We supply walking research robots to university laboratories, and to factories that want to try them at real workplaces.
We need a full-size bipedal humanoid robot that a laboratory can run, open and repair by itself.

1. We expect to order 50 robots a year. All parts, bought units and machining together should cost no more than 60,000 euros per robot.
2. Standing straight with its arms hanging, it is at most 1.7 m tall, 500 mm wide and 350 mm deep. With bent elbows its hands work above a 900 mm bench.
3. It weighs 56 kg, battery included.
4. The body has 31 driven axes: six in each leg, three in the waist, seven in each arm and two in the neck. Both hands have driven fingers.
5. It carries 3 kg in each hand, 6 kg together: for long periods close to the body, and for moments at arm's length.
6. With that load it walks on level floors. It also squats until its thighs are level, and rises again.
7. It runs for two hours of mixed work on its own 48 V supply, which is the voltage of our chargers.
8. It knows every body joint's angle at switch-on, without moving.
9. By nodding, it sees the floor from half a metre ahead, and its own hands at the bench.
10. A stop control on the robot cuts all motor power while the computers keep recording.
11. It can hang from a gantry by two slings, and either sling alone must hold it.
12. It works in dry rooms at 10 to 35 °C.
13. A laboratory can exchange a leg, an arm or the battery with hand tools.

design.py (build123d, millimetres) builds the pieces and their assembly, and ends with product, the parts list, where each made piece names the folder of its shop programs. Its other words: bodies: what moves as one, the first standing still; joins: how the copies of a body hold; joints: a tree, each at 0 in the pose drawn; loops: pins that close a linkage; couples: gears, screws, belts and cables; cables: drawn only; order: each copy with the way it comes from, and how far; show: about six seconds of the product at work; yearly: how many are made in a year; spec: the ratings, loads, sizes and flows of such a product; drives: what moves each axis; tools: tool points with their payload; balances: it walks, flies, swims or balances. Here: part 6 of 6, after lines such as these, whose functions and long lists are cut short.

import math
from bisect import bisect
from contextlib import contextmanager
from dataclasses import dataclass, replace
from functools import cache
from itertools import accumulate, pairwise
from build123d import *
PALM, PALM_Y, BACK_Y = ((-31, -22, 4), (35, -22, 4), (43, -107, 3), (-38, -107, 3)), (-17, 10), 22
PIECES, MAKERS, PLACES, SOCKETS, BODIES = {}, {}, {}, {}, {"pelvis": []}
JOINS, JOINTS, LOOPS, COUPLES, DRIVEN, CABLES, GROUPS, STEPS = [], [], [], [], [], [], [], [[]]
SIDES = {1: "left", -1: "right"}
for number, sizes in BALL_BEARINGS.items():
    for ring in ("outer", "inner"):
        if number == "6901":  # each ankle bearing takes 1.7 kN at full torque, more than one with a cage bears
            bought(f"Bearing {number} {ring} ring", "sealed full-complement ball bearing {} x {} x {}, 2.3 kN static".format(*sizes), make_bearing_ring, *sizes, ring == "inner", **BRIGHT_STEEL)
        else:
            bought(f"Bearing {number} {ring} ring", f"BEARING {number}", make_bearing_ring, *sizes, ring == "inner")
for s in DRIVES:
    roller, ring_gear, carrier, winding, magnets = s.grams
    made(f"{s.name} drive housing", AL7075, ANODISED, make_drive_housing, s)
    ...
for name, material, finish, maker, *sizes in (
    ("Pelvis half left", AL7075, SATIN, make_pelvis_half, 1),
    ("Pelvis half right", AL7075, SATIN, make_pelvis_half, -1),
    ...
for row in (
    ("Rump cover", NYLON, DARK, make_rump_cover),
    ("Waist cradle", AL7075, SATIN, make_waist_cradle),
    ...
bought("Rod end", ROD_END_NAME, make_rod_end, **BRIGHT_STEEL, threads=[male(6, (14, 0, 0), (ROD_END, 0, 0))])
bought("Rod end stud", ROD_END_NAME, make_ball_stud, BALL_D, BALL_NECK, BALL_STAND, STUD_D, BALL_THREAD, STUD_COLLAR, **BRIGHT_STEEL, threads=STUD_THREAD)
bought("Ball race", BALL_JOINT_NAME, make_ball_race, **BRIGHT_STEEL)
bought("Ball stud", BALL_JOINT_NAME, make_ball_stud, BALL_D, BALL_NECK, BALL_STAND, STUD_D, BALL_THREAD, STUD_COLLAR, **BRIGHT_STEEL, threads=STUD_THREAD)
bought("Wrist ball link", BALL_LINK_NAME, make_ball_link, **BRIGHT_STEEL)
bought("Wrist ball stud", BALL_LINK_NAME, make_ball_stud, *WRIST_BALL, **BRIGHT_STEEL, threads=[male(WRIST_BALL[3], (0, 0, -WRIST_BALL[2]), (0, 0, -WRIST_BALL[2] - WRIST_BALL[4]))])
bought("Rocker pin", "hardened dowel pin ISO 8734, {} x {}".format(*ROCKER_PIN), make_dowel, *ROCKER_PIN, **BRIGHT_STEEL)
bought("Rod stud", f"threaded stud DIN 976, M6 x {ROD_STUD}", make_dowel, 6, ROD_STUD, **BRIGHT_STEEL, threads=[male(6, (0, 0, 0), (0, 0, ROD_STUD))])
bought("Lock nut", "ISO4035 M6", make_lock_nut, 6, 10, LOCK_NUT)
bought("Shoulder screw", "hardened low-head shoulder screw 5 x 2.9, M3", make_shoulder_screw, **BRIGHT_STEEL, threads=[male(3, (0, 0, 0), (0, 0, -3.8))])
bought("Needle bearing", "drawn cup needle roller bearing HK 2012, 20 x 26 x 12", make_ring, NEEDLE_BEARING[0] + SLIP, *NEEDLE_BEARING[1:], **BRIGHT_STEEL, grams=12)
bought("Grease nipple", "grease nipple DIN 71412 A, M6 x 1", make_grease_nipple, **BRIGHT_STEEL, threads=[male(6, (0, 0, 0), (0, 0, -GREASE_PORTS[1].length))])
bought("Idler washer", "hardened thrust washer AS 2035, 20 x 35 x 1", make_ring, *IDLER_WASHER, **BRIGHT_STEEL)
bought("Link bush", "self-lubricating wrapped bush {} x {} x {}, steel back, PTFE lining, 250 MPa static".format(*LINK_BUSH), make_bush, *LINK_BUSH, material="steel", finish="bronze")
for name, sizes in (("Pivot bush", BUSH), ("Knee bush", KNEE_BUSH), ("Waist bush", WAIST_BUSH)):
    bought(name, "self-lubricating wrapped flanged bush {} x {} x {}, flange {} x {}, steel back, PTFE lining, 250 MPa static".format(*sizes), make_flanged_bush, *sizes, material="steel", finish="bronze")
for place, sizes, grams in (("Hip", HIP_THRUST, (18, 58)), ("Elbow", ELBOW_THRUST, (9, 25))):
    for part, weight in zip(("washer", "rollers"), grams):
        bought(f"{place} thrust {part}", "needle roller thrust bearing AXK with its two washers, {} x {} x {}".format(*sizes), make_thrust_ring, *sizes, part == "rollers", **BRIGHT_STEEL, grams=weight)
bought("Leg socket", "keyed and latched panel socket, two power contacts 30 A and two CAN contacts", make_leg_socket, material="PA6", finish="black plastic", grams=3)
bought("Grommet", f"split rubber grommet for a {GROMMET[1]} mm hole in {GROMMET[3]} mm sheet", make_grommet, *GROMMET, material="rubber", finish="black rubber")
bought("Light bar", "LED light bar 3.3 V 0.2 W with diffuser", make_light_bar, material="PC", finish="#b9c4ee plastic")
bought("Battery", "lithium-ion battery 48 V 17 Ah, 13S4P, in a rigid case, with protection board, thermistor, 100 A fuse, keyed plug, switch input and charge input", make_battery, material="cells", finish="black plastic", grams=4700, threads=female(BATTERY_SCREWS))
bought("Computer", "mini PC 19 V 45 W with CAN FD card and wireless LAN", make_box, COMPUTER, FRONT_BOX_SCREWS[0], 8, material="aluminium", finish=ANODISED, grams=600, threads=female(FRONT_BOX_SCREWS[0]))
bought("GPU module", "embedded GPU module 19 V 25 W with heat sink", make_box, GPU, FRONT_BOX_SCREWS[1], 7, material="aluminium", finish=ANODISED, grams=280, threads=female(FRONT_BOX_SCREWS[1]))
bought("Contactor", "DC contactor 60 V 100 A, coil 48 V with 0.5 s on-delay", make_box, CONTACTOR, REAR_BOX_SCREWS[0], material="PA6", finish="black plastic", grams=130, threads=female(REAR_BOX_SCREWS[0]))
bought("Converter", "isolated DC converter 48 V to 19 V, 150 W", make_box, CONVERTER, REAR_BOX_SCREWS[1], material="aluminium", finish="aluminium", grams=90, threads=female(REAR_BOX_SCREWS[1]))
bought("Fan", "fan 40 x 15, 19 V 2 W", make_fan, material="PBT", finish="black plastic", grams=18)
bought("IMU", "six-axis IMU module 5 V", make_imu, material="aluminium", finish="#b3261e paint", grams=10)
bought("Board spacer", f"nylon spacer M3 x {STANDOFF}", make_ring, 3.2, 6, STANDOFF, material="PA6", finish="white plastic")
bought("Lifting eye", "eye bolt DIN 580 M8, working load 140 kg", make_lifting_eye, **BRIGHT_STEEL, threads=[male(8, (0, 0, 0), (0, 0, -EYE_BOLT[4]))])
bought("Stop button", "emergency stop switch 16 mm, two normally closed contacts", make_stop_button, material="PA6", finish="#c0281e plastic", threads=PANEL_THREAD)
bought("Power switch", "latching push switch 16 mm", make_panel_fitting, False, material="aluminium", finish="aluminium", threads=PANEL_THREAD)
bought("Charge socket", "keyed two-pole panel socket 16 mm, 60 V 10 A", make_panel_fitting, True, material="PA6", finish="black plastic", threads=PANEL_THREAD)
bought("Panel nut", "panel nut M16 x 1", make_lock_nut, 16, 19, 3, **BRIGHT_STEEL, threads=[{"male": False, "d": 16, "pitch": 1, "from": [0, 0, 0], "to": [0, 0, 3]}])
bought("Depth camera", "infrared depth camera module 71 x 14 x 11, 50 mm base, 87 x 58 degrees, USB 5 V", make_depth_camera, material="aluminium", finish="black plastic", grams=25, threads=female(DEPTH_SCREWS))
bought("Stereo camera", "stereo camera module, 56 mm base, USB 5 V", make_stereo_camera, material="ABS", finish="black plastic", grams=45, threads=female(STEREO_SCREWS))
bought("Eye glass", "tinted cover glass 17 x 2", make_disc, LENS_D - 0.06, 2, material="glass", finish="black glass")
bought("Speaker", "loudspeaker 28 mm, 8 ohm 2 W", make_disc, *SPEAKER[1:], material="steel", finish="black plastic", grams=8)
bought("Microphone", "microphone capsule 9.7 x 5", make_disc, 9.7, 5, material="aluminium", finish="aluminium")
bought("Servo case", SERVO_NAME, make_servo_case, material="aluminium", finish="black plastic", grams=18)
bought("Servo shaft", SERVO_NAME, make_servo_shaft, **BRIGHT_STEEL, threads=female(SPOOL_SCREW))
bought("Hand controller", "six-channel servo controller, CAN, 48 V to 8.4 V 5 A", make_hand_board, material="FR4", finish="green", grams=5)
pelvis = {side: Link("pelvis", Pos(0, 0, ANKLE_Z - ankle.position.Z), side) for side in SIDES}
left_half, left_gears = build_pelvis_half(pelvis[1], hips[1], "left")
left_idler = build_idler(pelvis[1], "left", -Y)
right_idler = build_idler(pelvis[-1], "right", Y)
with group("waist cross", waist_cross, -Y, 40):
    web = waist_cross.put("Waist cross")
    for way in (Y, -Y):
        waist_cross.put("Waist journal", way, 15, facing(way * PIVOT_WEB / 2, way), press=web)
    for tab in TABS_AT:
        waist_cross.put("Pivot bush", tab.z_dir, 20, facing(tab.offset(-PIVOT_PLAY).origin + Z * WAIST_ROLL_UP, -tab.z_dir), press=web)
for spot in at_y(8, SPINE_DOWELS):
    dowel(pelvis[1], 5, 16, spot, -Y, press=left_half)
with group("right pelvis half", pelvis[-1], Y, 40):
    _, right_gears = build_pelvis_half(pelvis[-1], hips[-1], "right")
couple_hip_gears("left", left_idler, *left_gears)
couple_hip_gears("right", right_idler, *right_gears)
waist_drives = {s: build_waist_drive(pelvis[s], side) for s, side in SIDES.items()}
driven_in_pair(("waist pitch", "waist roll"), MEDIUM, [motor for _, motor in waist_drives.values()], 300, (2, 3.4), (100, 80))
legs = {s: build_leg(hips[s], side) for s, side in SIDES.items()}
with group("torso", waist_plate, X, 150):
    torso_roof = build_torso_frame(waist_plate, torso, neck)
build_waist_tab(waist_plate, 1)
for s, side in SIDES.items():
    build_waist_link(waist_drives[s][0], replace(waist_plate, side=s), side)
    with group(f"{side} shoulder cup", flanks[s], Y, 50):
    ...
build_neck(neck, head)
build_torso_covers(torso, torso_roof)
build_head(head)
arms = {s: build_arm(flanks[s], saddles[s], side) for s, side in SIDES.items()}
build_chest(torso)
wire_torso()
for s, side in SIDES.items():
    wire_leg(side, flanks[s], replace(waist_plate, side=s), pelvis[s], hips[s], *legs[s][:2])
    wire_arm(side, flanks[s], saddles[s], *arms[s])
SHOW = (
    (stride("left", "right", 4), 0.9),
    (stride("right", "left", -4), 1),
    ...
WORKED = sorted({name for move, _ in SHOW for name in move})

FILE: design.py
product = {
    "name": "Humanoid robot",
    "yearly": 50,
    "balances": True,
    "pieces": {name: PIECES[name] for name in PLACES},
    "bodies": BODIES,
    "joins": JOINS,
    "joints": JOINTS,
    "loops": LOOPS,
    "couples": COUPLES,
    "drives": DRIVEN,
    # Rails
    #   48 V, 90 A (16 mm2): battery -> power board, through the battery's 100 A fuse and protection board, which the power
    #     switch turns on and the charge socket feeds. The board feeds the converter (5 A fuse) and, through both contacts of
    #     the stop button, the contactor's coil and the 22 ohm resistor that charges the motor bus. The contactor closes 0.5 s
    #     later; the stop button cuts both, and with them all drives.
    #   48 V motor bus: a fused trunk of PTFE cores with a CAN FD pair for each leg (25 A, 2.5 mm2), each arm (15 A, 1.5 mm2,
    #     and 1 mm2 in the forearm), the waist (15 A, 1.5 mm2) and the neck (5 A, 0.5 mm2). A trunk goes from socket to socket
    #     of the drivers, which bear 30 A (45 A for 10 s), on the small drives 15 A.
    #     Each driver runs its own motor (34, 12 or 3 A rms at peak torque) and reads both its encoders; there
    #     are no brakes. Peak torque at standstill takes under 8 A from the bus; at speed a leg is held to 40 A (1.9 kW) for 2 s.
    #     Each CAN pair ends in 120 ohm at the computer's card and at its last driver (inner ankle, front wrist, right waist,
    #     neck pitch), whose solder jumper is bridged.
    #   19 V, 7.9 A: converter -> computer, GPU module and both fans.
    #   8.4 V, 5 A: from each hand controller, at the end of the arm's trunk, to its six servos.
    #   5 V: from the computer's USB to the IMU, and from the GPU module's to both cameras, with microphone and speaker on the
    #     stereo camera's sound card.
    #   3.3 V: from the nearest driver's light socket to each light bar.
    "cables": CABLES,
    "order": GROUPS + STEPS[0],
    "tools": [{"on": f"Palm {side}-1", "at": arms[s][-1].point((0, PALM_Y[0], -85)), "payload_kg": 3} for s, side in SIDES.items()],
    "show": [{"move": {**dict.fromkeys(WORKED, 0), **move}, "seconds": seconds} for move, seconds in SHOW],
    "spec": {"size": [300, None, 1540], "grams": 56000, "volts": 48, "run_hours": 2},
}
